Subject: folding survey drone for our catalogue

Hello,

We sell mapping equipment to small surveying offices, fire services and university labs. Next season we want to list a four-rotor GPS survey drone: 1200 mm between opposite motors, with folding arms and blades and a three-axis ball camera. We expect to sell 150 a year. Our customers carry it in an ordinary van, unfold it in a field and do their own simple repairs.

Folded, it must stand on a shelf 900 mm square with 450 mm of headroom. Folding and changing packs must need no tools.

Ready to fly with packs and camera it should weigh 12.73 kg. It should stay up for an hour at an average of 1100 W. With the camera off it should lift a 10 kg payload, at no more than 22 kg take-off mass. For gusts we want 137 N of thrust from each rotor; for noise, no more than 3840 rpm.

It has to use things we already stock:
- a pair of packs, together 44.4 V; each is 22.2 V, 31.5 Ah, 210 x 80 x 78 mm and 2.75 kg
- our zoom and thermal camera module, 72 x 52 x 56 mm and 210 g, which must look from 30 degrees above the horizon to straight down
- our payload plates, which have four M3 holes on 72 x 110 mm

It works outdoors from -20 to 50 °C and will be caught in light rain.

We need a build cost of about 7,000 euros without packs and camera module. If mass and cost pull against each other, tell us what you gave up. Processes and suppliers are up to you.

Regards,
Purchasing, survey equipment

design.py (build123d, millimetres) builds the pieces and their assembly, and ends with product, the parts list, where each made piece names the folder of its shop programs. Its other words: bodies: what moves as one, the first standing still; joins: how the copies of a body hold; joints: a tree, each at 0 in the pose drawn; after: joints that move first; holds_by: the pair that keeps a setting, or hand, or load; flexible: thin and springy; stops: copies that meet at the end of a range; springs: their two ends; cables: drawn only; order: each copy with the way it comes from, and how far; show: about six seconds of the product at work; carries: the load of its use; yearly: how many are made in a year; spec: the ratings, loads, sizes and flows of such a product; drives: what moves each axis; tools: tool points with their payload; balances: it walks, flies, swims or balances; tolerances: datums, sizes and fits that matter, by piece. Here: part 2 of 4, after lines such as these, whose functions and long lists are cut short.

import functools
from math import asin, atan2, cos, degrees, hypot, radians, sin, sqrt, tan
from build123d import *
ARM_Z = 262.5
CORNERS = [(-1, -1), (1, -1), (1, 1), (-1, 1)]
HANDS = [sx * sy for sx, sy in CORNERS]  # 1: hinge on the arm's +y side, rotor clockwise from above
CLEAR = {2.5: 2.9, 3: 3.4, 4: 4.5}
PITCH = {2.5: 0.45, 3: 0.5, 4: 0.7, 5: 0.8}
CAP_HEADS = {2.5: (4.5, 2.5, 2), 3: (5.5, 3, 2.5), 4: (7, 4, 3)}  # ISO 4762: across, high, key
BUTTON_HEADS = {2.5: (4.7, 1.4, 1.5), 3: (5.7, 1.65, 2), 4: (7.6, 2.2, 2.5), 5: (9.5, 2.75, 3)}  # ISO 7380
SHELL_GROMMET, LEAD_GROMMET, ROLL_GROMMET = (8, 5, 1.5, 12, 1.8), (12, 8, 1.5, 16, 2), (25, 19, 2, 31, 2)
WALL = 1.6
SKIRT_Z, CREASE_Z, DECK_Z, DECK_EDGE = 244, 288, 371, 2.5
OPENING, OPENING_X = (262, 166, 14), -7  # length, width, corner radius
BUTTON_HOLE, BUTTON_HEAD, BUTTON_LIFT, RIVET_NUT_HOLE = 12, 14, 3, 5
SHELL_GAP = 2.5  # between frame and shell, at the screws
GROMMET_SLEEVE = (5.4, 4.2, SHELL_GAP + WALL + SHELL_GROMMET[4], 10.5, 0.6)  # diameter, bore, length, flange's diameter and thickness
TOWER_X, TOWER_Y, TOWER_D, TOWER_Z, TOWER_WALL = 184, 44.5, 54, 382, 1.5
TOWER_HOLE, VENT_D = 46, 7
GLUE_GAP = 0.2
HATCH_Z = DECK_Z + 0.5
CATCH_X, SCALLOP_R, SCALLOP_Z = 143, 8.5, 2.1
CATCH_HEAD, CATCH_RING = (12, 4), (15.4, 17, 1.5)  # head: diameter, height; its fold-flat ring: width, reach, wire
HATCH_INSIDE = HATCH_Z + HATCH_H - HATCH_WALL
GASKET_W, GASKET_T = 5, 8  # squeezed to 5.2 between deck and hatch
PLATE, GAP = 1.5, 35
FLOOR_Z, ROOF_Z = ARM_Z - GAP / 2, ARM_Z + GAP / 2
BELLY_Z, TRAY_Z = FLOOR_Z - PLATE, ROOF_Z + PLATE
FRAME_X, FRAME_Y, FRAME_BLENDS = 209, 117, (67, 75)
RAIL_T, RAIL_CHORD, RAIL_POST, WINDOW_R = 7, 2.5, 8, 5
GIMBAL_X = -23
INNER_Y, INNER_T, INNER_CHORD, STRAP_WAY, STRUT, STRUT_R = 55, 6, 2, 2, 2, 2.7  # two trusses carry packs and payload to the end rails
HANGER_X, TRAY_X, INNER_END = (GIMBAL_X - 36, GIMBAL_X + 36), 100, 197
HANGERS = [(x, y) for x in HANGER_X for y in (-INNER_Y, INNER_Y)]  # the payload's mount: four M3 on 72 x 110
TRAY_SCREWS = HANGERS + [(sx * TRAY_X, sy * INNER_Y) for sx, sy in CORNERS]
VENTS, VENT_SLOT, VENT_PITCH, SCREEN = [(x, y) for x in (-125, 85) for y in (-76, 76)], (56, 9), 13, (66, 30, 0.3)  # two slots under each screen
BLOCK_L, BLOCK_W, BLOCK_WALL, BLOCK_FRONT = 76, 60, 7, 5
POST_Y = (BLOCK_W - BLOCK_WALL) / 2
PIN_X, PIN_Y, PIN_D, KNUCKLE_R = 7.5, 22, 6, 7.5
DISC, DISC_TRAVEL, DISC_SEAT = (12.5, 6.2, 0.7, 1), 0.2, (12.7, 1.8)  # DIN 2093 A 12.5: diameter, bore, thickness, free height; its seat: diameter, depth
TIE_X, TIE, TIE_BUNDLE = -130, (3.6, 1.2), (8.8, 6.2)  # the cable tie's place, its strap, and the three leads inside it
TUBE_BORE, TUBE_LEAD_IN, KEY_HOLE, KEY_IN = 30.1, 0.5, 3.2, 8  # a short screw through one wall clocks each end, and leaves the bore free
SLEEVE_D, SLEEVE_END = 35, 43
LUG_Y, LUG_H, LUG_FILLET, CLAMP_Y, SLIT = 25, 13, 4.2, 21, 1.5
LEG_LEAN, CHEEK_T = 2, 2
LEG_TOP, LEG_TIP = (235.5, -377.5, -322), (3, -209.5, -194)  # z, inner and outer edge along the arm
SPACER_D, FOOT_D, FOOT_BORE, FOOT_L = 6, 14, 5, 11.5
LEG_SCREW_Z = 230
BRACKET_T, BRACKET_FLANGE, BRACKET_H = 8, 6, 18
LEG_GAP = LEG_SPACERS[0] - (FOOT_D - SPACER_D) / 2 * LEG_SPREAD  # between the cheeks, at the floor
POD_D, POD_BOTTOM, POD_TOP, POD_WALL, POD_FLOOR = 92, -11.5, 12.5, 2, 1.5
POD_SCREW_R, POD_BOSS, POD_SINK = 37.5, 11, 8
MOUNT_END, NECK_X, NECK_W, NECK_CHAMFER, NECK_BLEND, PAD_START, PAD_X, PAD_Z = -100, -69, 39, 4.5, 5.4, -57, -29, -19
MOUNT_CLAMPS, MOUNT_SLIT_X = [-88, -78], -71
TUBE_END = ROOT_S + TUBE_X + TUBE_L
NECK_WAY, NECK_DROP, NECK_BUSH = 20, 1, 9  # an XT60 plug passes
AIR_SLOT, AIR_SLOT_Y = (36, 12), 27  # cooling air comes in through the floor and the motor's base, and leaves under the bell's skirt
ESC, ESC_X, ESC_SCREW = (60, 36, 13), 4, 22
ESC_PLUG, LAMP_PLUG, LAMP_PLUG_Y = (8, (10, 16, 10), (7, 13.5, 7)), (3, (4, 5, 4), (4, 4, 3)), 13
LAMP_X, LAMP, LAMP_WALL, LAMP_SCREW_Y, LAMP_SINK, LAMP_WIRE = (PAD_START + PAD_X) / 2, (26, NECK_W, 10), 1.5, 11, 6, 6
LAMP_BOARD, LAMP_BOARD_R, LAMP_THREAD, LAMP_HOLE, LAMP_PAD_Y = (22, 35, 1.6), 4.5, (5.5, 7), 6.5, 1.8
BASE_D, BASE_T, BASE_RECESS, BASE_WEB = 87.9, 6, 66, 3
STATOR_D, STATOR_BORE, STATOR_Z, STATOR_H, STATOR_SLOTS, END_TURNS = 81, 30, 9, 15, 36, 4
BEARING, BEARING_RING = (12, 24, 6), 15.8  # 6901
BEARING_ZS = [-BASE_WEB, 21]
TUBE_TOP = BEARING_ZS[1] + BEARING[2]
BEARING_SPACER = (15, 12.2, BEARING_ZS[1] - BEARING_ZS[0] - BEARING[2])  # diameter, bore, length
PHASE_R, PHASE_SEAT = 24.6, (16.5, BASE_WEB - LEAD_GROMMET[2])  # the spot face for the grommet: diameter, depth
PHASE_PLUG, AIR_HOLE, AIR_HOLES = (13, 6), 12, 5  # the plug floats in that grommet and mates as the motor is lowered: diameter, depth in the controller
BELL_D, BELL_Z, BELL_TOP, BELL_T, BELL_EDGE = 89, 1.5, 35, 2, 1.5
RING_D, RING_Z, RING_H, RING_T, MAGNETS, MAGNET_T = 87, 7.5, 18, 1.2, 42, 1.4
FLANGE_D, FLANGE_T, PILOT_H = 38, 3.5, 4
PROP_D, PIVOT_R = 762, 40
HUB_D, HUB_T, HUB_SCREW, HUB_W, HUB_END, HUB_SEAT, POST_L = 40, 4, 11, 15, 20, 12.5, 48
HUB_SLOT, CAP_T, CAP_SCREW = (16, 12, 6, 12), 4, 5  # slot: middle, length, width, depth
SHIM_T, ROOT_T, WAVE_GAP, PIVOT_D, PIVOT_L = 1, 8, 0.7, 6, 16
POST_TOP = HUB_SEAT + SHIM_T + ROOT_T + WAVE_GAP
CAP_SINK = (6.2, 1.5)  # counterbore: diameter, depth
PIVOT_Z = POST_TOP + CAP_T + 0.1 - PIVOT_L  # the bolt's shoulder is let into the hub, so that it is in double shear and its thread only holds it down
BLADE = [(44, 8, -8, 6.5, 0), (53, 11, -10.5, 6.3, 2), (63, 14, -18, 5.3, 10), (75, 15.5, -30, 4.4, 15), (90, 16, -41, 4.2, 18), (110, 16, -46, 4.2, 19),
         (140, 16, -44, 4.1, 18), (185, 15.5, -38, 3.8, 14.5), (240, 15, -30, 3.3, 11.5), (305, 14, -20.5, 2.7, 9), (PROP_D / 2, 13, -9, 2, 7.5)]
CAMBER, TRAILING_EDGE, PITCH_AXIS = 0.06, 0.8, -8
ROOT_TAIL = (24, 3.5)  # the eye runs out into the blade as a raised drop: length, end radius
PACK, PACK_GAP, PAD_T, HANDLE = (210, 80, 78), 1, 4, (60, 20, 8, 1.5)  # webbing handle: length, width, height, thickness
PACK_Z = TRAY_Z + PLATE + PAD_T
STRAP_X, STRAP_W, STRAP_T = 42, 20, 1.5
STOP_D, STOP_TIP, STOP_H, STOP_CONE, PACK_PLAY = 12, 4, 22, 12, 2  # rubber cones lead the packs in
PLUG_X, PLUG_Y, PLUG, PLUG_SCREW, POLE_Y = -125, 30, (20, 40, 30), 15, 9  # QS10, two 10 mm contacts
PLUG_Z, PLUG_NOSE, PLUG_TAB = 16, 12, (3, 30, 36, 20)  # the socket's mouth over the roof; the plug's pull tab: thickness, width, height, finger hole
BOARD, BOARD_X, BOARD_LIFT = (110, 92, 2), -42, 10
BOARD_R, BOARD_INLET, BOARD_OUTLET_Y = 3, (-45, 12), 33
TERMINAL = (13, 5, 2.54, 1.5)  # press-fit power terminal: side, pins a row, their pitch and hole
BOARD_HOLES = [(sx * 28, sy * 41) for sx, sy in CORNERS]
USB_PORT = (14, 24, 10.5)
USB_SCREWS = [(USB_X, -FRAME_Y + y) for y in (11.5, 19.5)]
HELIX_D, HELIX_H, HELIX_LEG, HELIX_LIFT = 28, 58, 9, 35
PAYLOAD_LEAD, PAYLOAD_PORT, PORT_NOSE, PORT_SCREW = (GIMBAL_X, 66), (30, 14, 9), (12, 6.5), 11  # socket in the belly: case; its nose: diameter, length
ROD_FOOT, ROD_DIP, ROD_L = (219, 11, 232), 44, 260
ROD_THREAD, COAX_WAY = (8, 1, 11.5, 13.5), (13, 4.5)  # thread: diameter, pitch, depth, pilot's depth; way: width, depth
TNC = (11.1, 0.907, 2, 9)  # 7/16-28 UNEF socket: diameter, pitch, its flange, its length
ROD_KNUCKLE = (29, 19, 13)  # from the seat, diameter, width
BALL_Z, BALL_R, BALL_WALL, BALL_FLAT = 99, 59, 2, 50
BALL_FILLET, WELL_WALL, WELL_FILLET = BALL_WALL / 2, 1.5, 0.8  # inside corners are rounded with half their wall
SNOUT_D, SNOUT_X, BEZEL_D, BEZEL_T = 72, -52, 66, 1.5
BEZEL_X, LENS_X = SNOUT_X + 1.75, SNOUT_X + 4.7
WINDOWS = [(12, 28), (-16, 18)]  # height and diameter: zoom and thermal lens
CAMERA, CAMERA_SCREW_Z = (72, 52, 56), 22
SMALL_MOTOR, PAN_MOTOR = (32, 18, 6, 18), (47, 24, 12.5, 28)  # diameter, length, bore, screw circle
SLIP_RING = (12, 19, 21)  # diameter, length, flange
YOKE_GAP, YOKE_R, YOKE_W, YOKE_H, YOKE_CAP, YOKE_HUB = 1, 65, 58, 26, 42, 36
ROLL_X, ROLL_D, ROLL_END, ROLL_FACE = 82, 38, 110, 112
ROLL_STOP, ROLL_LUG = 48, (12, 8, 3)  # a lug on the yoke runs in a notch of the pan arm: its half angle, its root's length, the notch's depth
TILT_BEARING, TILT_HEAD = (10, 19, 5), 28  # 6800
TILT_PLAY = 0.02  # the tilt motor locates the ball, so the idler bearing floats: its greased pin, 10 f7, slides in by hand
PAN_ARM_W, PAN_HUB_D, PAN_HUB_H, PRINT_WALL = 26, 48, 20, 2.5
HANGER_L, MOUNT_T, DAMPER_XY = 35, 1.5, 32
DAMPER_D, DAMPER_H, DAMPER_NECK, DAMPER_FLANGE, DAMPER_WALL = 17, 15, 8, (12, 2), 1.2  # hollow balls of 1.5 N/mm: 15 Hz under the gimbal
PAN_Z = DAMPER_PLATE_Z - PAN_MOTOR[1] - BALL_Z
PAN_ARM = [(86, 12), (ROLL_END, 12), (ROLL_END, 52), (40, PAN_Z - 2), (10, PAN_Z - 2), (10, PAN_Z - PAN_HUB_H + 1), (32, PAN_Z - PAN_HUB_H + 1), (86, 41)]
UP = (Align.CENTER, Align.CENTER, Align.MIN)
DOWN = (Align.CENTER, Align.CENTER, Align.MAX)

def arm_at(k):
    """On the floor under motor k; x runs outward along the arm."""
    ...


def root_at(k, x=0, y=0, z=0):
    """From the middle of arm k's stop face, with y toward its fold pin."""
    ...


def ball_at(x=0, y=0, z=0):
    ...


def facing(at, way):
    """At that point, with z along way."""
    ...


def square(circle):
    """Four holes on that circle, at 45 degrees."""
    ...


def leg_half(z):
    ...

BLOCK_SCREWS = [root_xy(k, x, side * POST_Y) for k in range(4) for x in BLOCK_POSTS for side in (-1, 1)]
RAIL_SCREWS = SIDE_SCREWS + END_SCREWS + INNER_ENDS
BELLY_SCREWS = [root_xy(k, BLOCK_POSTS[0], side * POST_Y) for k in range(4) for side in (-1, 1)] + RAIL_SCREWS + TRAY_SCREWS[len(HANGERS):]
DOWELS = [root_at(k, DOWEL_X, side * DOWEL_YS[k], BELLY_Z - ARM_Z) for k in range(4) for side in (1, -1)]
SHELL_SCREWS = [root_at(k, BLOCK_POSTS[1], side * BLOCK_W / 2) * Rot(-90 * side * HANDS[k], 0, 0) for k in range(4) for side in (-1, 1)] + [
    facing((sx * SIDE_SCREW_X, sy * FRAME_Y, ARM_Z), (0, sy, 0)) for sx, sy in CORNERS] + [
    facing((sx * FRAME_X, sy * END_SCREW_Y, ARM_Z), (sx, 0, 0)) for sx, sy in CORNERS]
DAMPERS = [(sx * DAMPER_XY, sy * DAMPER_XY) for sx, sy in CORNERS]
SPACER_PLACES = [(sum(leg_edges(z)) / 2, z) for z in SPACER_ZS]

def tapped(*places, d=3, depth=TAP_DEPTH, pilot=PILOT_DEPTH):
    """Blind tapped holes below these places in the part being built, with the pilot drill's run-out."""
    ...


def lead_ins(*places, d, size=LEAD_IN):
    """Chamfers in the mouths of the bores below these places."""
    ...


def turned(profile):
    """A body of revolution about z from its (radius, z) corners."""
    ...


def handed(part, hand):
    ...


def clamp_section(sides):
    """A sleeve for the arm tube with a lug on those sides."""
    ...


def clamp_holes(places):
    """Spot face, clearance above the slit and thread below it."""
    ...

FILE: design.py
def make_leg_bracket():
    """A tee under the hinge block, flat in xy with y up from the belly.."""
    top, low = leg_half(BELLY_Z - BRACKET_FLANGE), leg_half(BELLY_Z - BRACKET_H)
    with BuildPart() as bracket:
        with BuildSketch(Plane.XY.offset(-BRACKET_T / 2)) as tee:
            Rectangle(BLOCK_W, BRACKET_FLANGE, align=(Align.CENTER, Align.MAX))
            Polygon((-top, -BRACKET_FLANGE), (-low, -BRACKET_H), (low, -BRACKET_H), (top, -BRACKET_FLANGE), align=None)
            fillet([v for v in tee.vertices() if abs(abs(v.X) - top) < 1e-4], 2.1)
        extrude(amount=BRACKET_T)
        with Locations(*[facing((side * POST_Y, 0, 0), (0, 1, 0)) for side in (-1, 1)]):
            Cylinder(CLEAR[3] / 2, 3 * BRACKET_FLANGE, mode=Mode.SUBTRACT)
        with Locations(facing((0, LEG_SCREW_Z - BELLY_Z, 0), (1, 0, 0))):
            Cylinder(2, BLOCK_W, mode=Mode.SUBTRACT)
    return bracket.part


def make_foot():
    return make_sleeve(FOOT_D, FOOT_BORE, FOOT_L)


# ---- Motor pod

def pod_screws():
    return square(2 * POD_SCREW_R)


def make_motor_mount():
    section, room = clamp_section([-1, 1]), POD_D / 2 - POD_WALL
    with BuildPart() as mount:
        with Locations((NECK_X, 0, PAD_Z)):
            Box(PAD_X - NECK_X, NECK_W, SLEEVE_D / 2 - PAD_Z, align=(Align.MIN, Align.CENTER, Align.MIN))
        chamfer(mount.edges().filter_by(Axis.X).group_by(Axis.Z)[-1], NECK_CHAMFER)
        with BuildSketch(Plane.YZ.offset(NECK_X)):  # the neck's underside stays round as far as the lamp's pad
            Rectangle(NECK_W, -PAD_Z, align=(Align.CENTER, Align.MAX))
            add(section, mode=Mode.SUBTRACT)
        extrude(amount=PAD_START - NECK_X, mode=Mode.SUBTRACT)
        with Locations((0, 0, POD_BOTTOM)):
            Cylinder(POD_D / 2, POD_TOP - POD_BOTTOM, align=UP)
        with Locations((0, 0, POD_TOP)):  # clear of the bell
            Cylinder(POD_D / 2, 10, align=UP, mode=Mode.SUBTRACT)
        fillet([e for e in mount.edges().filter_by(Axis.Z) if abs(e.length - (POD_TOP - POD_BOTTOM)) < 1e-3 and e.center().X < 0], NECK_BLEND)
        extrude(Plane.YZ.offset(MOUNT_END) * section, amount=NECK_X - MOUNT_END)
        with BuildSketch(Plane.XY.offset(-LUG_H / 2)):  # the lugs blend into the neck
            with Locations((NECK_X, 0)):
                Rectangle(NECK_BLEND, NECK_W + 2 * NECK_BLEND, align=(Align.MIN, Align.CENTER))
            with Locations(*[(NECK_X + NECK_BLEND, side * (NECK_W / 2 + NECK_BLEND)) for side in (-1, 1)]):
                Circle(NECK_BLEND, mode=Mode.SUBTRACT)
        extrude(amount=LUG_H)
        with Locations((0, 0, POD_TOP - BASE_T)):  # seat of the motor's base
            Cylinder(room, BASE_T, align=UP, mode=Mode.SUBTRACT)
        with BuildSketch(Plane.XY.offset(POD_BOTTOM + POD_FLOOR)) as well:
            Circle(room)
            with PolarLocations(room, 4, 45):
                SlotCenterToCenter(2 * (room - POD_SCREW_R), POD_BOSS, mode=Mode.SUBTRACT)
            fillet([v for v in well.vertices() if abs(Vector(v.X, v.Y).length - room) < 1e-3 and abs(v.Y) > 1], 4.2)
        extrude(amount=POD_TOP - POD_BOTTOM - POD_FLOOR, mode=Mode.SUBTRACT)
        with BuildSketch(Plane.YZ.offset(MOUNT_END)):
            Circle(TUBE_BORE / 2)
        extrude(amount=TUBE_END - MOUNT_END, mode=Mode.SUBTRACT)
        with BuildSketch(Plane.YZ.offset(TUBE_END)):
            with Locations((0, -NECK_DROP)):
                Circle(NECK_WAY / 2)
        extrude(amount=-room + 3 - TUBE_END, mode=Mode.SUBTRACT)
        with Locations((MOUNT_SLIT_X, 0, 0)):
            Box(40, 3 * LUG_Y, SLIT, align=(Align.MAX, Align.CENTER, Align.CENTER), mode=Mode.SUBTRACT)
        add(clamp_holes([(x, side * CLAMP_Y) for x in MOUNT_CLAMPS for side in (-1, 1)]), mode=Mode.SUBTRACT)
        add(lead_ins(facing((MOUNT_END, 0, 0), (-1, 0, 0)), d=TUBE_BORE, size=TUBE_LEAD_IN), mode=Mode.SUBTRACT)
        with Locations((TUBE_END - KEY_IN, 0, 0)):  # for the tube's key screw
            Cylinder(1.5, SLEEVE_D, align=DOWN, mode=Mode.SUBTRACT)
        with BuildSketch(Plane.XY.offset(POD_BOTTOM)), GridLocations(0, 2 * AIR_SLOT_Y, 1, 2):
            SlotOverall(*AIR_SLOT)
        extrude(amount=POD_FLOOR, mode=Mode.SUBTRACT)
        with Locations(*[facing((x, y, POD_BOTTOM), (0, 0, -1)) for x, y in pod_screws()]):
            CounterBoreHole(CLEAR[4] / 2, 3.75, POD_SINK, 20)
        with Locations((ESC_X - ESC_SCREW, 0, POD_BOTTOM), (ESC_X + ESC_SCREW, 0, POD_BOTTOM)):
            Cylinder(CLEAR[3] / 2, 6, mode=Mode.SUBTRACT)
        with Locations((LAMP_X + LAMP_WIRE, 0, PAD_Z)):
            Cylinder(LAMP_HOLE / 2, 10, align=UP, mode=Mode.SUBTRACT)
        add(tapped(*[facing((LAMP_X, side * LAMP_SCREW_Y, PAD_Z), (0, 0, -1)) for side in (-1, 1)], depth=LAMP_THREAD[0], pilot=LAMP_THREAD[1]), mode=Mode.SUBTRACT)
    return mount.part


def motor_base_profile():
    rim, seat, tube, land = BASE_D / 2, (BEARING[1] - 0.01) / 2, (STATOR_BORE - 0.04) / 2, BEARING[1] / 2 - 1.5
    low, high = BEARING_ZS[0] + BEARING[2], BEARING_ZS[1]
    return [(BASE_RECESS / 2, -BASE_T), (rim - 0.5, -BASE_T), (rim, 0.5 - BASE_T), (rim, 0), (tube + 1.5, 0), (tube + 1.5, STATOR_Z), (tube, STATOR_Z),
            (tube, TUBE_TOP - 0.5), (tube - 0.5, TUBE_TOP), (seat + 0.4, TUBE_TOP), (seat, TUBE_TOP - 0.4), (seat, high), (land, high), (land, low), (seat, low),
            (seat, 0.4 - BASE_WEB), (seat + 0.4, -BASE_WEB), (BASE_RECESS / 2, -BASE_WEB)]


def air_holes():
    """They share a circle with the phase plug."""
    return [(PHASE_R * cos(a), PHASE_R * sin(a)) for a in (radians(360 * (i + 1) / (AIR_HOLES + 1)) for i in range(AIR_HOLES))]


def make_motor_base():
    blank = turned(motor_base_profile())
    with BuildPart() as base:
        add(blank)
        with Locations(*pod_screws()):
            Cylinder(2, 3 * BASE_T, mode=Mode.SUBTRACT)
        with Locations(*air_holes()):
            Cylinder(AIR_HOLE / 2, BASE_WEB, align=DOWN, mode=Mode.SUBTRACT)
        with Locations(facing((PHASE_R, 0, -BASE_WEB), (0, 0, -1))):
            CounterBoreHole(LEAD_GROMMET[0] / 2, PHASE_SEAT[0] / 2, PHASE_SEAT[1], BASE_WEB + 1)
    return base.part


def motor_bell_profile():
    rim, seat, pilot, roof = BELL_D / 2, (RING_D + 0.05) / 2, BEARING[0] / 2, BELL_TOP - BELL_T
    return [(seat + 0.3, BELL_Z), (rim, BELL_Z), (rim, BELL_TOP - BELL_EDGE), (rim - BELL_EDGE, BELL_TOP), (pilot, BELL_TOP), (pilot, roof), (seat - 1.5, roof),
            (seat - 0.7, roof - 0.8), (seat - 0.7, RING_Z + RING_H), (seat, RING_Z + RING_H), (seat, BELL_Z + 0.3)]


def hub_screws():
    return [(sx * HUB_SCREW, sy * HUB_SCREW) for sx, sy in CORNERS]


def make_motor_bell():
    blank = turned(motor_bell_profile())
    with BuildPart() as bell:
        add(blank)
        with Locations(*[(x, y, BELL_TOP) for x, y in hub_screws()]):
            Cylinder(CLEAR[3] / 2, 3 * BELL_T, mode=Mode.SUBTRACT)
    return bell.part


def motor_shaft_profile():
    r, roof, end, top = BEARING[0] / 2, BELL_TOP - BELL_T, BEARING_ZS[0] + 0.3, BELL_TOP + PILOT_H - 0.5
    return [(2.5, end), (r - 0.4, end), (r, end + 0.4), (r, TUBE_TOP), (7.5, TUBE_TOP), (7.5, roof - FLANGE_T), (FLANGE_D / 2, roof - FLANGE_T), (FLANGE_D / 2, roof),
            (r + 0.02, roof), (r + 0.02, top - 0.5), (r - 0.5, top), (2.1, top), (2.1, end + 12), (2.5, end + 12)]


def make_motor_shaft():
    blank = turned(motor_shaft_profile())
    with BuildPart() as shaft:
        add(blank)
        with Locations(*[(x, y, BELL_TOP) for x, y in hub_screws()]):
            Cylinder(1.5, 20, mode=Mode.SUBTRACT)
    return shaft.part


def make_bearing_spacer():
    """Carries the shaft screw's preload from inner ring to inner ring, past the balls.."""
    return make_sleeve(*BEARING_SPACER)


def make_stator():
    with BuildPart() as stator:
        with BuildSketch():
            Circle(STATOR_D / 2)
            Circle(STATOR_BORE / 2, mode=Mode.SUBTRACT)
            with PolarLocations(STATOR_D / 2, STATOR_SLOTS):
                Rectangle(4, 1.6, mode=Mode.SUBTRACT)
        extrude(amount=STATOR_H)
        with BuildSketch(Plane.XY.offset(-END_TURNS)):
            with PolarLocations(STATOR_D / 2 - 8, STATOR_SLOTS, 180 / STATOR_SLOTS):
                Rectangle(11, 4.2)
        extrude(amount=STATOR_H + 2 * END_TURNS)
    return stator.part


def make_magnet_ring():
    with BuildPart() as ring:
        with BuildSketch():
            Circle(RING_D / 2)
            Circle(RING_D / 2 - RING_T - MAGNET_T, mode=Mode.SUBTRACT)
            with PolarLocations(RING_D / 2 - RING_T - MAGNET_T, MAGNETS):
                Rectangle(2 * MAGNET_T, 1, mode=Mode.SUBTRACT)
        extrude(amount=RING_H)
    return ring.part


def make_lamp_lens():
    """A tray under the mount; its rim lies on z = 0."""
    length, width, height = LAMP
    with BuildPart() as lens:
        with BuildSketch():
            RectangleRounded(length, width, 6)
        extrude(amount=-height, taper=2)
        fillet(lens.edges().group_by(Axis.Z)[0], 4)
        with BuildPart(mode=Mode.SUBTRACT) as hollow:
            with BuildSketch():
                RectangleRounded(length - 2 * LAMP_WALL, width - 2 * LAMP_WALL, 6 - LAMP_WALL)
            extrude(amount=LAMP_WALL - height, taper=2)
            fillet(hollow.edges().group_by(Axis.Z)[0], 4 - LAMP_WALL)
        with Locations(*[(0, side * LAMP_SCREW_Y, -height) for side in (-1, 1)]):  # two wells for the screws press the board home
            with Locations((0, 0, 1)):
                Cone(4.5, 4.2, height - LAMP_BOARD[2] - 1, align=UP)
            Cone(3.25, 3.05, LAMP_SINK, align=UP, mode=Mode.SUBTRACT)
            Cylinder(CLEAR[3] / 2, height, align=UP, mode=Mode.SUBTRACT)
        fillet([e for e in lens.edges().filter_by(GeomType.CIRCLE) if any(abs(e.arc_center.Z + height - z) < 1e-4 and e.radius > r for z, r in ((LAMP_WALL, 4), (LAMP_SINK, 2.5)))
                and abs(e.arc_center.X) < 1e-4], 0.5)
    return lens.part


def make_lamp_board():
    with BuildPart() as board:
        with BuildSketch():
            RectangleRounded(*LAMP_BOARD[:2], LAMP_BOARD_R)
            with Locations((0, -LAMP_SCREW_Y), (0, LAMP_SCREW_Y)):
                Circle(1.6, mode=Mode.SUBTRACT)
        extrude(amount=LAMP_BOARD[2])
    return board.part


def make_power_board():
    with BuildPart() as board:
        with BuildSketch():
            RectangleRounded(*BOARD[:2], BOARD_R)
            with Locations(*BOARD_HOLES):
                Circle(1.6, mode=Mode.SUBTRACT)
            side, pins, pitch, hole = TERMINAL
            with Locations((BOARD_INLET[0], -BOARD_INLET[1]), BOARD_INLET), GridLocations(pitch, pitch, pins, pins):
                Circle(hole / 2, mode=Mode.SUBTRACT)
        extrude(amount=BOARD[2])
    return board.part


# ---- Propeller

def hub_bar():
    with BuildSketch() as bar:
        Rectangle(2 * PIVOT_R, HUB_W)
        with GridLocations(2 * PIVOT_R, 0, 2, 1):
            Circle(HUB_END / 2)
        fillet([v for v in bar.vertices() if abs(abs(v.Y) - HUB_W / 2) < 1e-4], 8)
    return bar.sketch


def hub_slots():
    with BuildSketch() as slots:
        with GridLocations(2 * HUB_SLOT[0], 0, 2, 1):
            SlotOverall(*HUB_SLOT[1:3])
    return slots.sketch


def make_prop_hub():
    bar, slots = hub_bar(), hub_slots()
    with BuildPart() as hub:
        extrude(bar, amount=POST_TOP)
        with Locations(*[(side * (POST_L / 2 + PIVOT_R / 2), 0, HUB_SEAT) for side in (-1, 1)]):
            Box(PIVOT_R, HUB_D, POST_TOP, align=UP, mode=Mode.SUBTRACT)
        extrude(Pos(0, 0, POST_TOP) * slots, amount=-HUB_SLOT[3], mode=Mode.SUBTRACT)
        with BuildSketch() as flange:
            add(bar)
            Circle(HUB_D / 2)
            fillet([v for v in flange.vertices() if abs(Vector(v.X, v.Y).length - HUB_D / 2) < 1e-4], 4.2)
        extrude(amount=HUB_T)
        with Locations((0, 0, PIVOT_Z)), GridLocations(2 * PIVOT_R, 0, 2, 1):
            Cylinder(2.5, PIVOT_Z, align=DOWN, mode=Mode.SUBTRACT)
            Cylinder(PIVOT_D / 2, PIVOT_L, align=UP, mode=Mode.SUBTRACT)
        with Locations(*hub_screws()):
            Cylinder(CLEAR[3] / 2, 3 * HUB_T, mode=Mode.SUBTRACT)
        Cylinder(BEARING[0] / 2 + 0.05, PILOT_H, align=UP, mode=Mode.SUBTRACT)  # on the shaft's pilot
        add(tapped(*[Pos(side * CAP_SCREW, 0, POST_TOP) for side in (-1, 1)]), mode=Mode.SUBTRACT)
    return hub.part


def make_hub_cap():
    bar, slots = hub_bar(), hub_slots()
    with BuildPart() as cap:
        extrude(bar, amount=CAP_T)
        extrude(slots, amount=CAP_T, mode=Mode.SUBTRACT)
        with Locations(*[(side * PIVOT_R, 0, CAP_T) for side in (-1, 1)]):
            Hole(PIVOT_D / 2)
        with Locations(*[(side * CAP_SCREW, 0, CAP_T) for side in (-1, 1)]):
            CounterBoreHole(CLEAR[3] / 2, CAP_SINK[0] / 2, CAP_SINK[1])
    return cap.part


def blade_rows():
    """The blade's rows at short steps near the root and longer ones toward the tip."""
    curves = [Edge.make_spline([Vector(row[0], row[i]) for row in BLADE], parameters=[row[0] for row in BLADE]) for i in range(1, 5)]
    radii = [BLADE[0][0] + (BLADE[-1][0] - BLADE[0][0]) * (0.3 * u + 0.7 * u * u) for u in (i / 20 for i in range(21))]
    return [(r, *(c.geom_adaptor().Value(r).Y() for c in curves)) for r in radii]


def airfoil(r, lead, trail, thick, angle):
    """A cambered section with a round nose and a blunt tail, sheared to its pitch."""
    chord, slope = lead - trail, tan(radians(angle))

    def point(u, side):
        half = thick * 1.3 * sqrt(u) * (1 - u) + TRAILING_EDGE / 2 * u * u
        y = lead - chord * u
        return Vector(r - PIVOT_R, y, (y - PITCH_AXIS) * slope + CAMBER * chord * (4 * u * (1 - u) - 0.7) * min(angle / 6, 1) + side * half)

    steps = [(i / 6) ** 2 for i in range(7)]
    skin = [point(u, 1) for u in steps[::-1]] + [point(u, -1) for u in steps[1:]]
    return Wire([Edge.make_spline(skin, parameters=list(range(len(skin)))), Edge.make_line(skin[-1], skin[0])])


@functools.cache
def make_blade(turn=1):
    """turn 1 for an anticlockwise rotor, seen from above. The origin is the middle of the root."""
    wing = Solid.make_loft([airfoil(*row) for row in blade_rows()])
    with BuildPart() as blade:
        with BuildSketch():
            lean = asin((HUB_END / 2 - ROOT_TAIL[1]) / ROOT_TAIL[0])
            eye, tail = ((x + r * sin(lean), r * cos(lean)) for x, r in ((0, HUB_END / 2), ROOT_TAIL))
            with BuildLine():
                ThreePointArc(eye, (-HUB_END / 2, 0), (eye[0], -eye[1]))
                Line((eye[0], -eye[1]), (tail[0], -tail[1]))
                ThreePointArc((tail[0], -tail[1]), (sum(ROOT_TAIL), 0), tail)
                Line(tail, eye)
            make_face()
        extrude(amount=ROOT_T / 2, both=True, taper=1.5)
        add(wing)
        Cylinder(PIVOT_D / 2 + 0.05, 2 * ROOT_T, mode=Mode.SUBTRACT)  # the bore of its steel bush
    return handed(blade.part, turn)


# ---- Gimbal

def make_payload_plate():
    with BuildPart() as plate:
        with BuildSketch():
            RectangleRounded(HANGER_X[1] - HANGER_X[0] + 14, 2 * INNER_Y + 12, 7)
            Circle(PAN_MOTOR[0] / 2 + 7, mode=Mode.SUBTRACT)
            with GridLocations(0, 94, 1, 2):
                SlotOverall(50, 14, mode=Mode.SUBTRACT)
            with Locations(*[(x - GIMBAL_X, y) for x, y in HANGERS]):
                Circle(CLEAR[3] / 2, mode=Mode.SUBTRACT)
            with Locations(*DAMPERS):
                Circle(DAMPER_NECK / 2, mode=Mode.SUBTRACT)
        extrude(amount=MOUNT_T)
    return plate.part


def make_damper_plate():
    with BuildPart() as plate:
        with BuildSketch():
            RectangleRounded(2 * DAMPER_XY + DAMPER_D, 2 * DAMPER_XY + DAMPER_D, DAMPER_D / 2)
            Circle(PAN_MOTOR[2] / 2 + 1, mode=Mode.SUBTRACT)
            with Locations(*square(PAN_MOTOR[3])):
                Circle(CLEAR[3] / 2, mode=Mode.SUBTRACT)
            with Locations(*DAMPERS):
                Circle(DAMPER_NECK / 2, mode=Mode.SUBTRACT)
        extrude(amount=MOUNT_T)
    return plate.part


def roll_sector(inner, outer, angle):
    """Part of a ring round the roll axis, that many degrees to each side of its top."""
    x, y = 2 * outer * sin(radians(angle)), 2 * outer * cos(radians(angle))
    with BuildSketch() as sector:
        Circle(outer)
        Circle(inner, mode=Mode.SUBTRACT)
        Polygon((0, 0), (x, y), (0, 2 * outer), (-x, y), align=None, mode=Mode.INTERSECT)
    return sector.sketch


def make_pan_arm():
    back, notch = ROLL_X + SMALL_MOTOR[1], roll_sector(SMALL_MOTOR[0] / 2, ROLL_D / 2 + 1, ROLL_STOP + ROLL_LUG[0])
    with BuildPart() as arm:
        with BuildSketch(Plane.XZ.offset(-PAN_ARM_W / 2)) as side:
            Polygon(*PAN_ARM, align=None)
            fillet([v for v in side.vertices() if v.X > 20 and v.Y > 20], 14)
        extrude(amount=PAN_ARM_W)
        fillet([e for e in arm.edges() if abs(abs(e.center().Y) - PAN_ARM_W / 2) < 1e-4 and e.center().X > 11 and e.center().Z > 13], 3)
        with Locations((0, 0, PAN_Z)):
            Cylinder(PAN_HUB_D / 2, PAN_HUB_H, align=DOWN)
        with BuildSketch(Plane.YZ.offset(ROLL_X + 1)):
            Circle(ROLL_D / 2)
        extrude(amount=ROLL_FACE - ROLL_X - 1)
        extrude(Plane.YZ.offset(ROLL_X + 1) * notch, amount=ROLL_LUG[2], mode=Mode.SUBTRACT)
        with BuildSketch(Plane.XZ.offset(PRINT_WALL - PAN_ARM_W / 2)):  # the arm is hollow for the leads
            Polygon(*PAN_ARM, align=None)
            offset(amount=-PRINT_WALL - 0.5)
            with Locations((back + 3, ROLL_D / 2 + 1)):
                Rectangle(30, 30, align=(Align.MAX, Align.MAX), mode=Mode.SUBTRACT)
        extrude(amount=PAN_ARM_W - 2 * PRINT_WALL, mode=Mode.SUBTRACT)
        with Locations((0, 0, PAN_Z - 3)):
            Cylinder(PAN_HUB_D / 2 - PRINT_WALL, PAN_HUB_H, align=DOWN, mode=Mode.SUBTRACT)
        with Locations((0, 0, PAN_Z)):
            Cylinder(PAN_MOTOR[2] / 2, 10, mode=Mode.SUBTRACT)
            with Locations(*square(PAN_MOTOR[3])):
                Cylinder(CLEAR[3] / 2, 10, mode=Mode.SUBTRACT)
        with Locations(facing((back, 0, 0), (1, 0, 0))):
            Cylinder(SMALL_MOTOR[0] / 2 + 0.8, 30, align=DOWN, mode=Mode.SUBTRACT)
            with Locations((0, 0, 3)):
                Cylinder(ROLL_D / 2 - 2, ROLL_FACE - ROLL_GROMMET[2] - back - 3, align=UP, mode=Mode.SUBTRACT)
                Cylinder(ROLL_GROMMET[0] / 2, 30, align=UP, mode=Mode.SUBTRACT)  # way to the motor's screws
            Cylinder(SMALL_MOTOR[2] / 2 + 2, 10, mode=Mode.SUBTRACT)
            with Locations(*square(SMALL_MOTOR[3])):
                Cylinder(CLEAR[2.5] / 2, 10, mode=Mode.SUBTRACT)
    return arm.part


def tilt_screws():
    return [(10 * cos(radians(a)), 10 * sin(radians(a))) for a in (0, 120, 240)]


def make_yoke():
    inside, lug = BALL_FLAT + YOKE_GAP, roll_sector(SMALL_MOTOR[0] / 2 + 0.6, ROLL_D / 2 + 0.5, ROLL_LUG[0])
    with BuildPart() as yoke:
        Sphere(YOKE_R, rotation=(90, 0, 0))
        with BuildSketch(Plane.XZ.offset(-YOKE_W)) as side:
            Circle(YOKE_CAP / 2)
            Rectangle(YOKE_R + 2, YOKE_H, align=(Align.MIN, Align.CENTER))
            fillet([v for v in side.vertices() if 1 < v.X < YOKE_CAP / 2], 15)
        extrude(amount=2 * YOKE_W, mode=Mode.INTERSECT)
        with BuildSketch(Plane.YZ.offset(ROLL_X)):
            Circle(YOKE_HUB / 2)
        extrude(amount=-30)
        extrude(Plane.YZ.offset(ROLL_X - ROLL_LUG[1]) * lug, amount=ROLL_LUG[1] + ROLL_LUG[2] + 0.3)
        with BuildPart(mode=Mode.SUBTRACT):  # room for the ball
            Sphere(BALL_R + YOKE_GAP + 0.5, rotation=(90, 0, 0))
            Box(200, 2 * inside, 200, mode=Mode.INTERSECT)
        with Locations(facing((ROLL_X - 3, 0, 0), (1, 0, 0))):
            Cylinder(YOKE_HUB / 2 - PRINT_WALL - 2, 30, align=DOWN, mode=Mode.SUBTRACT)
            Cylinder(SMALL_MOTOR[2] / 2 + 1, 10, mode=Mode.SUBTRACT)
            with Locations(*square(SMALL_MOTOR[3])):
                Cylinder(CLEAR[2.5] / 2, 10, mode=Mode.SUBTRACT)
        with BuildSketch(Plane.XY.offset(-2)):  # groove for the camera's lead, open to the front so that the ball slides in wired
            Circle(YOKE_R - 1.6)
            Rectangle(2 * YOKE_R, YOKE_W - 1.5, align=(Align.CENTER, Align.MIN), mode=Mode.INTERSECT)
        extrude(amount=4, mode=Mode.SUBTRACT)
        with Locations(facing((0, YOKE_W, 0), (0, 1, 0))):
            with Locations(*square(SMALL_MOTOR[3])):
                CounterBoreHole(CLEAR[2.5] / 2, 2.6, 4, 10)
        with Locations(facing((0, -YOKE_W, 0), (0, -1, 0))):
            CounterBoreHole(TILT_BEARING[0] / 2 + 0.1, TILT_HEAD / 2 + 0.2, 1.5, 10)
            with Locations(*tilt_screws()):
                Cylinder(0.9, 20, mode=Mode.SUBTRACT)
    return yoke.part


def tilt_pin_profile():
    r, length = (TILT_BEARING[0] - TILT_PLAY) / 2, YOKE_W - BALL_FLAT + TILT_BEARING[2]
    return [(0, 0), (0, -length), (r - 0.5, -length), (r, 0.5 - length), (r, -1.5), (TILT_HEAD / 2, -1.5), (TILT_HEAD / 2, -0.3), (TILT_HEAD / 2 - 0.3, 0)]


def make_tilt_pin():
    blank = turned(tilt_pin_profile())
    with BuildPart() as pin:
        add(blank)
        with Locations(*tilt_screws()):
            Cylinder(1.2, 10, mode=Mode.SUBTRACT)
    return pin.part


def ball(inset, snout):
    """A sphere with two flats, and the snout turned from its (radius, x) corners."""
    nose = Plane.YZ * turned([(0, -20), *snout, (0, snout[-1][1])])
    with BuildPart() as body:
        Sphere(BALL_R - inset, rotation=(90, 0, 0))
        add(nose)
        Box(200, 2 * (BALL_FLAT - inset), 200, mode=Mode.INTERSECT)
    return body.part


def ball_well(side):
    """Diameter and depth of the well for the tilt motor, or of the idler bearing's seat."""
    return (SMALL_MOTOR[0] + 1.6, SMALL_MOTOR[1] - YOKE_GAP) if side > 0 else (TILT_BEARING[1] + 0.06, TILT_BEARING[2])

def make_ball_half(side, stock=0):
    """side 1 holds the tilt motor and the rebate, side -1 the idler bearing and the tongue. stock is left in the bearing's seat for boring."""
    rim, mouth, groove, (bore, depth) = SNOUT_D / 2, BEZEL_D / 2 - 1.5, BEZEL_D / 2 + 0.2, ball_well(side)
    outside = ball(0, [(rim, -20), (rim, SNOUT_X + 0.8), (mouth, SNOUT_X)])
    inside = ball(BALL_WALL, [(rim - BALL_WALL, -20), (rim - BALL_WALL, BEZEL_X + 3.6), (mouth, BEZEL_X + 3), (mouth, BEZEL_X + BEZEL_T + 0.35), (groove, BEZEL_X + BEZEL_T + 0.15),
                              (groove, BEZEL_X - 0.15), (mouth, BEZEL_X - 0.35), (mouth, -BALL_R - 1)])  # with the groove for the bezel
    post, r = BALL_FLAT - CAMERA[1] / 2, BALL_R - BALL_WALL
    flat, *posts = [facing((0, side * BALL_FLAT, z), (0, side, 0)) for z in (0, -CAMERA_SCREW_Z, CAMERA_SCREW_Z)]
    with BuildPart() as half:
        add(outside)
        add(inside, mode=Mode.SUBTRACT)
        split(bisect_by=Plane((0, 0, 0), z_dir=(0, side, 0)))
        with Locations(flat):
            Cone(bore / 2 + WELL_WALL, bore / 2 + WELL_WALL + 0.3, depth + PRINT_WALL, align=DOWN)
        if side > 0:
            fillet(half.edges(Select.LAST).sort_by(Axis.Y)[0], WELL_FILLET + WELL_WALL)
        with Locations(*posts):  # for the camera
            Cone(4.6, 5, post, align=DOWN)
        if side > 0:  # the posts run into the motor's well
            fillet(half.edges(Select.NEW).filter_by(GeomType.BSPLINE), WELL_WALL)
        fillet(half.edges().filter_by(lambda e: abs(side * e.center().Y - BALL_FLAT + BALL_WALL) < 1e-3), BALL_FILLET)
        with Locations(*posts):
            Cone(3.1, 3.5, post - 3, align=DOWN, mode=Mode.SUBTRACT)
            Cylinder(CLEAR[3] / 2, post, align=DOWN, mode=Mode.SUBTRACT)
        with Locations(flat):
            if side > 0:
                Cone(bore / 2, bore / 2 + 0.3, depth, align=DOWN, mode=Mode.SUBTRACT)
                fillet(half.edges(Select.LAST).filter_by(GeomType.CIRCLE), WELL_FILLET)
                with Locations(*square(SMALL_MOTOR[3])):
                    Cylinder(CLEAR[2.5] / 2, depth + 4, align=DOWN, mode=Mode.SUBTRACT)
            else:
                Cylinder(bore / 2 - stock, depth, align=DOWN, mode=Mode.SUBTRACT)
            Cylinder(4 if side > 0 else bore / 2 - 1.5, depth + 4, align=DOWN, mode=Mode.SUBTRACT)
        with BuildSketch() as joint:
            if side > 0:
                Polygon((r - 1, 0), (r + 1.1, 0), (r + 1, 2.3), (r - 1, 2.3), align=None)
            else:
                Polygon((r, 0), (r + 1, 0), (r + 0.9, 2), (r + 0.1, 2), align=None)
        add(Solid.revolve(joint.sketch.face(), 240 + 2 * side, Axis.Y).rotate(Axis.Y, -120 - side), mode=Mode.SUBTRACT if side > 0 else Mode.ADD)
    return half.part


def make_bezel():
    with BuildPart() as bezel:
        with BuildSketch():
            Circle(BEZEL_D / 2)
            for z, d in WINDOWS:
                with Locations((0, z)):
                    Circle(d / 2, mode=Mode.SUBTRACT)
        extrude(amount=BEZEL_T)
    return bezel.part


# ---- Bought parts

def make_sleeve(outside, bore, length):
    """Washers, spacers and bearing rings."""
    with BuildPart() as sleeve:
        with BuildSketch():
            Circle(outside / 2)
            Circle(bore / 2, mode=Mode.SUBTRACT)
        extrude(amount=length)
    return sleeve.part


def with_socket(blank, top, key, depth):
    with BuildPart() as screw:
        add(blank)
        with BuildSketch(Plane.XY.offset(top)):
            RegularPolygon(key / 2, 6, major_radius=False)
        extrude(amount=-depth, mode=Mode.SUBTRACT)
    return screw.part


def shank(d, length):
    return [(0, -length), (d / 2 - 0.6 * PITCH[d], -length), (d / 2, 0.6 * PITCH[d] - length), (d / 2, 0)]


@functools.cache
def make_cap_screw(d, length):
    head, high, key = CAP_HEADS[d]
    return with_socket(turned([*shank(d, length), (head / 2, 0), (head / 2, 0.9 * high), (0.45 * head, high), (0, high)]), high, key, 0.55 * high)


@functools.cache
def make_button_screw(d, length):
    head, high, key = BUTTON_HEADS[d]
    with BuildPart() as blank:
        with BuildSketch(Plane.XZ):
            with BuildLine():
                Polyline((0.65 * key, high), (0, high), *shank(d, length), (head / 2, 0), (head / 2, 0.15 * high))
                RadiusArc((head / 2, 0.15 * high), (0.65 * key, high), -0.55 * head)
            make_face()
        revolve(axis=Axis.Z)
    return with_socket(blank.part, high, key, 0.6 * high)


def make_tapping_screw():
    return with_socket(turned([(0, -6.5), (0.6, -6.5), (1.1, -5.5), (1.1, 0), (2, 0), (2, 1), (1.4, 1.6), (0, 1.6)]), 1.6, 1.3, 0.9)


def make_blade_bolt():
    """ISO 7379, 6 x 16 with M5."""
    r = PIVOT_D / 2
    return with_socket(turned([(0, -9.5), (2, -9.5), (2.5, -9), (2.5, -2.4), (1.93, -2.4), (1.93, 0), (r, 0), (r, PIVOT_L), (5, PIVOT_L), (5, PIVOT_L + 4.1),
                               (4.6, PIVOT_L + 4.5), (0, PIVOT_L + 4.5)]), PIVOT_L + 4.5, 3, 2.4)


def make_thumb_screw():
    (d, high), wire = CATCH_HEAD, CATCH_RING[2]
    blank = turned([*shank(3, 10), (d / 2 - 0.4, 0), (d / 2, 0.4), (d / 2, high - 0.4), (d / 2 - 0.4, high), (0, high)])
    with BuildPart() as screw:
        add(blank)
        with Locations(facing((0, 0, high / 2), (0, 1, 0))):
            Cylinder(wire / 2 + 0.05, d + 2, mode=Mode.SUBTRACT)
    return screw.part


def make_thumb_ring():
    """Raised, it turns the hatch's screw."""
    width, reach, wire = CATCH_RING
    with BuildPart() as ring:
        with BuildSketch():
            SlotOverall(2 * reach, width)
            SlotOverall(2 * (reach - wire), width - 2 * wire, mode=Mode.SUBTRACT)
            with Locations((-wire, 0)):
                Rectangle(reach, width, align=(Align.MAX, Align.CENTER), mode=Mode.SUBTRACT)
        extrude(amount=wire / 2 + 0.1, both=True)
        Cylinder(wire / 2, width - wire, rotation=(90, 0, 0))
    return ring.part


def make_rivet_nut():
    """As sold; setting folds its neck to a collar under the deck and draws its thread 1.7 up"""
    body = RIVET_NUT_HOLE / 2 - 0.05
    return turned([(1.5, -8.2), (body, -8.2), (body, 0), (4, 0), (4, 0.8), (1.85, 0.8), (1.85, -4.5), (1.5, -4.5)])


def make_nut():
    with BuildPart() as nut:
        with BuildSketch():
            RegularPolygon(2.75, 6, major_radius=False)
            Circle(1.5, mode=Mode.SUBTRACT)
        extrude(amount=2.4)
    return nut.part


def make_standoff(length):
    with BuildPart() as standoff:
        with BuildSketch():
            RegularPolygon(2.75, 6, major_radius=False)
        extrude(amount=length)
        Cylinder(1.5, 9, align=UP, mode=Mode.SUBTRACT)
        with Locations((0, 0, length)):
            Cylinder(1.5, 6, align=UP)
    return standoff.part


def make_pin(d, length):
    return turned([(0, 0), (0.4 * d, 0), (d / 2, 0.1 * d), (d / 2, length - 0.1 * d), (0.4 * d, length), (0, length)])


def make_disc_spring():
    """Drawn free, with its inner edge on z = 0; fitted, its rim gives way by DISC_TRAVEL."""
    d, bore, thick, high = DISC
    return turned([(bore / 2, 0), (d / 2, high - thick), (d / 2, high), (bore / 2, thick)])


def make_grommet(size, skin=0):
    """The panel's outer face lies on z = 0; a skin closes the bore there."""
    hole, bore, panel, across, flange = size
    with BuildPart() as grommet:
        with Locations((0, 0, flange / 2), (0, 0, -panel - flange / 2)):
            Cylinder(across / 2, flange)
        fillet(grommet.edges(), 0.4 * flange)
        Cylinder(hole / 2, panel, align=DOWN)
        with Locations((0, 0, flange - skin)):
            Cylinder(bore / 2, panel + 2 * flange, align=DOWN, mode=Mode.SUBTRACT)
    return grommet.part


def make_cable_bush(hole, length):
    """Lines a cable way."""
    r = hole / 2
    return turned([(r - 1, -1.2), (r + 2, -1.2), (r + 2, 0), (r + 0.3, 0), (r + 0.3, length), (r - 1, length)])


def make_cable_tie():
    """Drawn shut round an arm's leads and the web between its two slots."""
    (width, thick), (across, high) = TIE, TIE_BUNDLE
    with BuildPart() as tie:
        with BuildSketch(Plane.YZ.offset(-width / 2)), Locations((0, (high - PLATE) / 2)):
            RectangleRounded(across + 2 * thick, high + PLATE + 2 * thick, thick + 0.4)
            RectangleRounded(across, high + PLATE, 0.4, mode=Mode.SUBTRACT)
        extrude(amount=width)
        with Locations((0, 0, high)):
            Box(6.2, 6.4, 4.6, align=UP)
    return tie.part


def make_slip_ring():
    return turned([(0, -MOUNT_T - 2), (SLIP_RING[2] / 2, -MOUNT_T - 2), (SLIP_RING[2] / 2, -MOUNT_T), (SLIP_RING[0] / 2, -MOUNT_T), (SLIP_RING[0] / 2, SLIP_RING[1]), (0, SLIP_RING[1])])


def make_slip_ring_rotor():
    hub, end = PAN_MOTOR[2] / 2 - 0.05, PAN_MOTOR[1] + 3
    return turned([(0, SLIP_RING[1] + 0.05), (3, SLIP_RING[1] + 0.05), (3, PAN_MOTOR[1]), (hub, PAN_MOTOR[1]), (hub, end), (0, end)])


def make_damper():
    (across, thick), neck, mid = DAMPER_FLANGE, DAMPER_NECK / 2, DAMPER_H / 2
    bore, waist, end = neck - 1.5, mid - 1.5, mid + MOUNT_T + thick
    with BuildPart() as damper:
        with BuildSketch(Plane.XZ), Locations((0, mid)):
            with BuildLine(mode=Mode.PRIVATE) as section:
                for s in (-1, 1):
                    Polyline(*[(r, s * z) for r, z in ((across / 2, waist), (across / 2, mid), (neck, mid), (neck, mid + MOUNT_T), (across / 2, mid + MOUNT_T),
                                                       (across / 2 - 1, end), (bore, end), (bore, waist), (across / 2 - DAMPER_WALL - 0.4, waist))])
                for edge, belly in ((across / 2, DAMPER_D / 2), (across / 2 - DAMPER_WALL - 0.4, DAMPER_D / 2 - DAMPER_WALL)):
                    ThreePointArc((edge, -waist), (belly, 0), (edge, waist))
            add(Face(section.wire()))
        revolve(axis=Axis.Z)
    return damper.part


def make_pack_stop():
    return turned([(1.5, 0), (STOP_D / 2, 0), (STOP_D / 2, STOP_H - STOP_CONE), (STOP_TIP / 2, STOP_H), (0, STOP_H), (0, 8), (1.5, 8)])


def make_screen():
    with BuildPart() as screen:
        with BuildSketch():
            RectangleRounded(*SCREEN[:2], 5)
        extrude(amount=SCREEN[2])
    return screen.part


def make_disc(d, thick):
    return turned([(0, 0), (d / 2, 0), (d / 2, thick), (0, thick)])


def make_case(size, holes=(), ribs=0):
    """A cased electronic unit that stands on z = 0, with M3 holes in its underside.."""
    with BuildPart() as case:
        with BuildSketch():
            RectangleRounded(*size[:2], 3)
        extrude(amount=size[2])
        chamfer(case.edges().group_by(Axis.Z)[-1], 1)
        if ribs:
            with Locations((0, 0, size[2])), GridLocations(0, (size[1] - 8) / ribs, 1, ribs):
                Box(size[0], 2.5, 5, mode=Mode.SUBTRACT)
        if holes:
            with Locations(*holes):
                Cylinder(1.5, 6, align=UP, mode=Mode.SUBTRACT)
    return case.part


def keyed(width, height):
    """A plug's nose with two corners cut, so that it goes in one way only."""
    with BuildSketch() as nose:
        Rectangle(width, height)
        chamfer(nose.vertices().group_by(Axis.X)[0], 0.3 * height)
    return nose.sketch


def keyed_round(d):
    with BuildSketch() as nose:
        Circle(d / 2)
        with Locations((-0.42 * d, 0)):
            Rectangle(d, d, align=(Align.MAX, Align.CENTER), mode=Mode.SUBTRACT)
    return nose.sketch


def make_plug(size):
    """Its nose points along x from the socket's face, and is 0.04 tight in it.."""
    body, nose = size[1], keyed(*[side + 0.04 for side in size[2][1:]])
    with BuildPart() as plug:
        Box(*body, align=(Align.MAX, Align.CENTER, Align.CENTER))
        extrude(Plane.YZ * nose, amount=size[2][0])
    return plug.part


def make_speed_controller():
    """Sockets for the arm's harness and the lamp in its inner end, and for the motor in its top.."""
    case, well = make_case(ESC, [(-ESC_SCREW, 0), (ESC_SCREW, 0)]), keyed_round(PHASE_PLUG[0])
    sockets = [(Plane.YZ.offset(-ESC[0] / 2) * Pos(y, z) * keyed(*nose[1:]), nose[0]) for y, (z, body, nose) in ((0, ESC_PLUG), (LAMP_PLUG_Y, LAMP_PLUG))]
    with BuildPart() as controller:
        add(case)
        for mouth, depth in sockets:
            extrude(mouth, amount=depth, mode=Mode.SUBTRACT)
        extrude(Pos(PHASE_R - ESC_X, 0, ESC[2]) * well, amount=-PHASE_PLUG[1], mode=Mode.SUBTRACT)
        add(lead_ins(Pos(PHASE_R - ESC_X, 0, ESC[2]), d=PHASE_PLUG[0], size=0.8), mode=Mode.SUBTRACT)
    return controller.part


def make_phase_plug():
    """Its neck sits in the grommet of the motor's base, whose upper face lies on z = 0.."""
    (hole, bore, panel, across, flange), nose = LEAD_GROMMET, keyed_round(PHASE_PLUG[0])
    neck = turned([(0, -panel - flange), (bore / 2, -panel - flange), (bore / 2, flange), (bore / 2 + 1, flange), (bore / 2 - 0.2, flange + 1.5), (0, flange + 1.5)])
    with BuildPart() as plug:
        extrude(Pos(0, 0, -panel - flange) * nose, amount=POD_BOTTOM + POD_FLOOR + ESC[2] - PHASE_PLUG[1] + 0.5 - (POD_TOP - panel - flange))
        chamfer(plug.edges().group_by(Axis.Z)[0], 0.5)
        add(neck)
    return plug.part


def make_payload_socket():
    case, mouth = make_case(PAYLOAD_PORT, [(-PORT_SCREW, 0), (PORT_SCREW, 0)]), keyed_round(PORT_NOSE[0] - 3)
    with BuildPart() as socket:
        add(case)
        Cylinder(PORT_NOSE[0] / 2, PORT_NOSE[1], align=DOWN)
        extrude(mouth, amount=-PORT_NOSE[1], mode=Mode.SUBTRACT)
    return socket.part


def make_payload_plug():
    nose = keyed_round(PORT_NOSE[0] - 3)
    with BuildPart() as plug:
        with Locations((0, 0, -PORT_NOSE[1])):
            Cylinder(PORT_NOSE[0] / 2 + 1, PORT_NOSE[0], align=DOWN)
        chamfer(plug.edges().group_by(Axis.Z)[0], 1.5)
        extrude(nose, amount=-PORT_NOSE[1])
    return plug.part


def make_usb_port():
    case = make_case(USB_PORT, [(0, y + FRAME_Y - USB_PORT[1] / 2) for x, y in USB_SCREWS])
    with BuildPart() as port:
        add(case)
        with Locations((0, -USB_PORT[1] / 2, 0)):  # its nose lies over the side rail's chord
            Box(2 * USB_PORT[0], 2 * RAIL_T + 0.5, 2 * RAIL_CHORD + 0.5, mode=Mode.SUBTRACT)
        with BuildSketch(Plane.XZ.offset(USB_PORT[1] / 2)):
            with Locations((0, (USB_PORT[2] + RAIL_CHORD) / 2)):
                SlotOverall(8.34, 2.56)  # USB-C receptacle
        extrude(amount=-6.2, mode=Mode.SUBTRACT)
    return port.part


def make_battery():
    with BuildPart() as pack:
        Box(*PACK, align=UP)
        fillet(pack.edges().filter_by(Axis.X), 4)
        length, width, high, thick = HANDLE
        with BuildSketch(Plane.XZ), Locations((0, PACK[2])):
            Trapezoid(length, high, 60, align=(Align.CENTER, Align.MIN))
            Trapezoid(length - 2.4 * thick, high - thick, 60, align=(Align.CENTER, Align.MIN), mode=Mode.SUBTRACT)
        extrude(amount=width / 2, both=True)
    return pack.part


def make_strap():
    width, height = 2 * PACK[1] + PACK_GAP, PACK_Z + PACK[2] - ROOF_Z
    with BuildPart() as strap:
        with BuildSketch(Plane.YZ.offset(-STRAP_W / 2)) as loop:
            with Locations((0, height / 2)):
                Rectangle(width + 2 * STRAP_T, height + 2 * STRAP_T)
                Rectangle(width, height, mode=Mode.SUBTRACT)
            fillet(loop.vertices().group_by(Axis.Y)[-2], 4)
            fillet(loop.vertices().group_by(Axis.Y)[-1], 4 + STRAP_T)
        extrude(amount=STRAP_W)
    return strap.part


def battery_nose():
    return Rot(0, 0, 90) * keyed(PLUG[1] - 4, PLUG[0] - 4)


def make_battery_socket():
    nose = battery_nose()
    with BuildPart() as socket:
        with BuildSketch(Plane.XY.offset(PLUG_Z - PLUG[2])):
            RectangleRounded(*PLUG[:2], 2)
        extrude(amount=PLUG[2])
        with BuildSketch():
            RectangleRounded(2 * PLUG_SCREW + 7, 10, 3)
            with GridLocations(2 * PLUG_SCREW, 0, 2, 1):
                Circle(1.5, mode=Mode.SUBTRACT)
        extrude(amount=-5)
        extrude(Pos(0, 0, PLUG_Z) * nose, amount=-PLUG_NOSE, mode=Mode.SUBTRACT)
    return socket.part


def make_battery_plug():
    nose, (thick, width, high, finger) = battery_nose(), PLUG_TAB
    with BuildPart() as plug:
        with BuildSketch(Plane.XY.offset(PLUG_Z)):
            RectangleRounded(*PLUG[:2], 2)
        extrude(amount=PLUG[2])
        extrude(Pos(0, 0, PLUG_Z) * nose, amount=-PLUG_NOSE)
        with BuildSketch(Plane.YZ.offset(-PLUG[0] / 2)), Locations((0, PLUG_Z + PLUG[2] + high - width / 2)):
            Rectangle(width, high - width / 2, align=(Align.CENTER, Align.MAX))
            Circle(width / 2)
            Circle(finger / 2, mode=Mode.SUBTRACT)
        extrude(amount=thick)
    return plug.part


def make_button():
    head = BUTTON_HEAD / 2
    return turned([(0, -18), (5.2, -18), (5.2, -12), (BUTTON_HOLE / 2, -12), (BUTTON_HOLE / 2, 0), (head, 0), (head, 0.8), (head - 1, 1.5), (4.5, 1.5), (4.5, 3), (4, 3.5), (0, 3.5)])


def make_vent():
    return turned([(0, -4), (1.7, -4), (2.45, -TOWER_WALL - 0.4), (2.45, -TOWER_WALL), (2.05, -TOWER_WALL), (2.05, 0), (VENT_D / 2, 0), (VENT_D / 2, 0.5), (VENT_D / 2 - 1, 1), (0, 1)])


def make_helix_antenna():
    with BuildPart() as antenna:
        Cylinder(HELIX_D / 2, HELIX_H, align=UP)
        fillet(antenna.edges().sort_by(Axis.Z)[-1], 5)
        with GridLocations(2 * HELIX_LEG, 0, 2, 1):
            Cylinder(1.5, 7, align=UP, mode=Mode.SUBTRACT)
    return antenna.part


def make_antenna_socket():
    """Screwed into the block with its lead before the block is fitted.."""
    d, pitch, flange, length = TNC
    stud = ROD_THREAD[0] / 2
    blank = turned([(0, -10), (stud - 0.6, -10), (stud, -9.4), (stud, 0), (d / 2, 0), (d / 2, flange + length - 0.5), (d / 2 - 0.5, flange + length), (4.1, flange + length), (4.1, flange + 3), (0, flange + 3)])
    with BuildPart() as socket:
        add(blank)
        with BuildSketch():
            RegularPolygon(6.5, 6, major_radius=False)
        extrude(amount=flange)
    return socket.part


def make_rod_antenna():
    """A TNC plug, a knuckle that is set once, and the rod."""
    (d, pitch, flange, length), (at, across, wide) = TNC, ROD_KNUCKLE
    blank = turned([(0, flange + length), (d / 2, flange + length), (d / 2, flange + 1), (7.2, flange + 1), (8, flange + 2), (8, 17), (7, 18), (7, at), (8, at + 8), (8, 48), (6.5, 54),
                    (6.3, ROD_L - 55), (4.5, ROD_L - 40), (4.5, ROD_L - 2), (3, ROD_L), (0, ROD_L)])
    with BuildPart() as antenna:
        add(blank)
        with Locations(facing((0, 0, at), (1, 0, 0))):
            Cylinder(across / 2, wide)
            Cylinder(2.5, wide + 4)
    return antenna.part


def make_leg_antenna():
    """A whip along z, with a clip round the leg spacer on the y axis."""
    with BuildPart() as antenna:
        with Locations((7.5, 0, 0)):
            Cylinder(4, 30)
            Cylinder(2, 75, align=DOWN)
        with BuildSketch(Plane.XZ.offset(-4)):
            Circle(SPACER_D / 2 + 1.5)
            Circle(SPACER_D / 2, mode=Mode.SUBTRACT)
        extrude(amount=8)
    return antenna.part


def make_gimbal_stator(motor, screw):
    d, length, bore, circle = motor
    blank = turned([(bore / 2, 0), (d / 2, 0), (d / 2, 6), (d / 2 - 2.5, 6), (d / 2 - 2.5, length - 5), (bore / 2 + 1.55, length - 5), (bore / 2 + 1.55, 1.5), (bore / 2, 1.5)])
    with BuildPart() as stator:
        add(blank)
        with Locations(*square(circle)):
            Cylinder(screw / 2, 5.5, align=UP, mode=Mode.SUBTRACT)
    return stator.part


def make_gimbal_rotor(motor, screw):
    d, length, bore, circle = motor
    blank = turned([(bore / 2, 1.55), (bore / 2 + 1.5, 1.55), (bore / 2 + 1.5, length - 4.95), (d / 2 - 2.2, length - 4.95), (d / 2 - 2.2, 6.5), (d / 2, 6.5), (d / 2, length), (bore / 2, length)])
    with BuildPart() as rotor:
        add(blank)
        with Locations(*[(x, y, length) for x, y in square(circle)]):
            Cylinder(screw / 2, 4.2, align=DOWN, mode=Mode.SUBTRACT)
    return rotor.part


def make_camera():
    with BuildPart() as camera:
        Box(*CAMERA)
        chamfer(camera.edges().filter_by(Axis.Y), 4)
        for z, d in WINDOWS:
            with Locations(facing((0, 0, z), (-1, 0, 0))):
                Cylinder(d / 2 + 1, -LENS_X, align=UP)
        with Locations(*[facing((0, sy * CAMERA[1] / 2, sz * CAMERA_SCREW_Z), (0, sy, 0)) for sy, sz in CORNERS]):
            Cylinder(1.5, 6.5, align=DOWN, mode=Mode.SUBTRACT)
    return camera.part


# ---- Where each copy sits

ARMS, SIDES, FLIP = range(4), (-1, 1), Rot(180, 0, 0)
BLADES = [(k, j) for k in ARMS for j in (0, 1)]
LEG_SLOPE = degrees(atan2(sum(LEG_TIP[1:]) / 2 - sum(LEG_TOP[1:]) / 2, LEG_TOP[0] - LEG_TIP[0]))
LEG_ANTENNA = arm_at(1) * Pos(SPACER_PLACES[2][0], 0, SPACER_PLACES[2][1]) * Rot(0, -LEG_SLOPE, 0)
BEZEL = ball_at(BEZEL_X) * Plane.YZ.location
PAN, ROLL = ball_at(z=PAN_Z + PAN_MOTOR[1]) * FLIP, ball_at() * facing((ROLL_X + SMALL_MOTOR[1], 0, 0), (-1, 0, 0))
TILT, IDLER = ball_at() * facing((0, BALL_FLAT + YOKE_GAP - SMALL_MOTOR[1], 0), (0, 1, 0)), ball_at() * facing((0, -YOKE_W, 0), (0, -1, 0))


def on_top(points, z):
    return [Pos(x, y, z) for x, y in points]


def from_below(points, z):
    return [Pos(x, y, z) * FLIP for x, y in points]


def cheek_at(k, side):
    """The cheek's flat stood up in leg k, leaning out toward the top."""
    return arm_at(k) * Pos(0, side * LEG_GAP / 2, 0) * Rot(90 - side * LEG_LEAN, 0, 0) * Pos(0, 0, -CHEEK_T * (side > 0))


def cheek_screw(k, s, z, side, d):
    """Square to the spacers, so its head meets the leaning cheek with its upper edge."""
    return arm_at(k) * Pos(s, side * (leg_half(z + BUTTON_HEADS[d][0] / 2) + CHEEK_T), z) * Rot(-90 * side, 0, 0)


def across_leg(k, i, length):
    return arm_at(k) * Pos(SPACER_PLACES[i][0], length / 2, SPACER_PLACES[i][1]) * Rot(90, 0, 0)


def stop_screw_at(k, out):
    return root_at(k, PIN_X, -PIN_Y - out) * Rot(90 * HANDS[k], 0, 0)


PLACES = {
    "Shell": [Location()],
    "Left tower": [Location()],
    "Right tower": [Location()],
    "Vent": [Pos(TOWER_X, -TOWER_Y, TOWER_Z)],
    "Grommet": [p * Pos(0, 0, SHELL_GAP + WALL) for p in SHELL_SCREWS],
    "Grommet sleeve": SHELL_SCREWS,
    "Shell screw": [p * Pos(0, 0, GROMMET_SLEEVE[2] + GROMMET_SLEEVE[4]) for p in SHELL_SCREWS],
    "Hatch": [Pos(0, 0, HATCH_Z)],
    "Hatch frame": [Pos(OPENING_X, 0, HATCH_INSIDE - GLUE_GAP)],
    "Hatch gasket": [Pos(OPENING_X, 0, (DECK_Z + HATCH_INSIDE - GASKET_T) / 2)],
    "Rivet nut": [Pos(CATCH_X, 0, DECK_Z)],
    "Hatch thumb screw": [Pos(CATCH_X, 0, HATCH_Z + SCALLOP_Z)],
    "Hatch screw ring": [Pos(CATCH_X, 0, HATCH_Z + SCALLOP_Z + CATCH_HEAD[1] / 2)],
    "Lower plate": [Pos(0, 0, BELLY_Z)],
    "Vent screen": from_below(VENTS, BELLY_Z),
    "Upper plate": [Pos(0, 0, ROOF_Z)],
    "Side rail": [Pos(0, side * FRAME_Y, ARM_Z) * Rot(-90 * side, 0, 0) for side in SIDES],
    "End rail": [Rot(0, 0, a) * Pos(FRAME_X, 0, ARM_Z) * Plane.YZ.location for a in (180, 0)],
    "Inner rail": [Pos(0, side * INNER_Y - INNER_T / 2, ARM_Z) * Rot(90, 0, 0) for side in SIDES],
    "Top screw": on_top(BLOCK_SCREWS + RAIL_SCREWS, TRAY_Z),
    "Battery tray": [Pos(0, 0, TRAY_Z)],
    "Tray screw": on_top(TRAY_SCREWS, TRAY_Z + PLATE),
    "Belly screw": from_below(BELLY_SCREWS, BELLY_Z),
    **{f"Hinge block {letter}": [root_at(k)] for k, letter in enumerate("ABCD")},
    "Block dowel": DOWELS,
    "Arm socket A": [root_at(k) for k in (0, 2)],
    "Arm socket B": [root_at(k) for k in (1, 3)],
    "Fold pin": [root_at(k, PIN_X, PIN_Y) for k in ARMS],
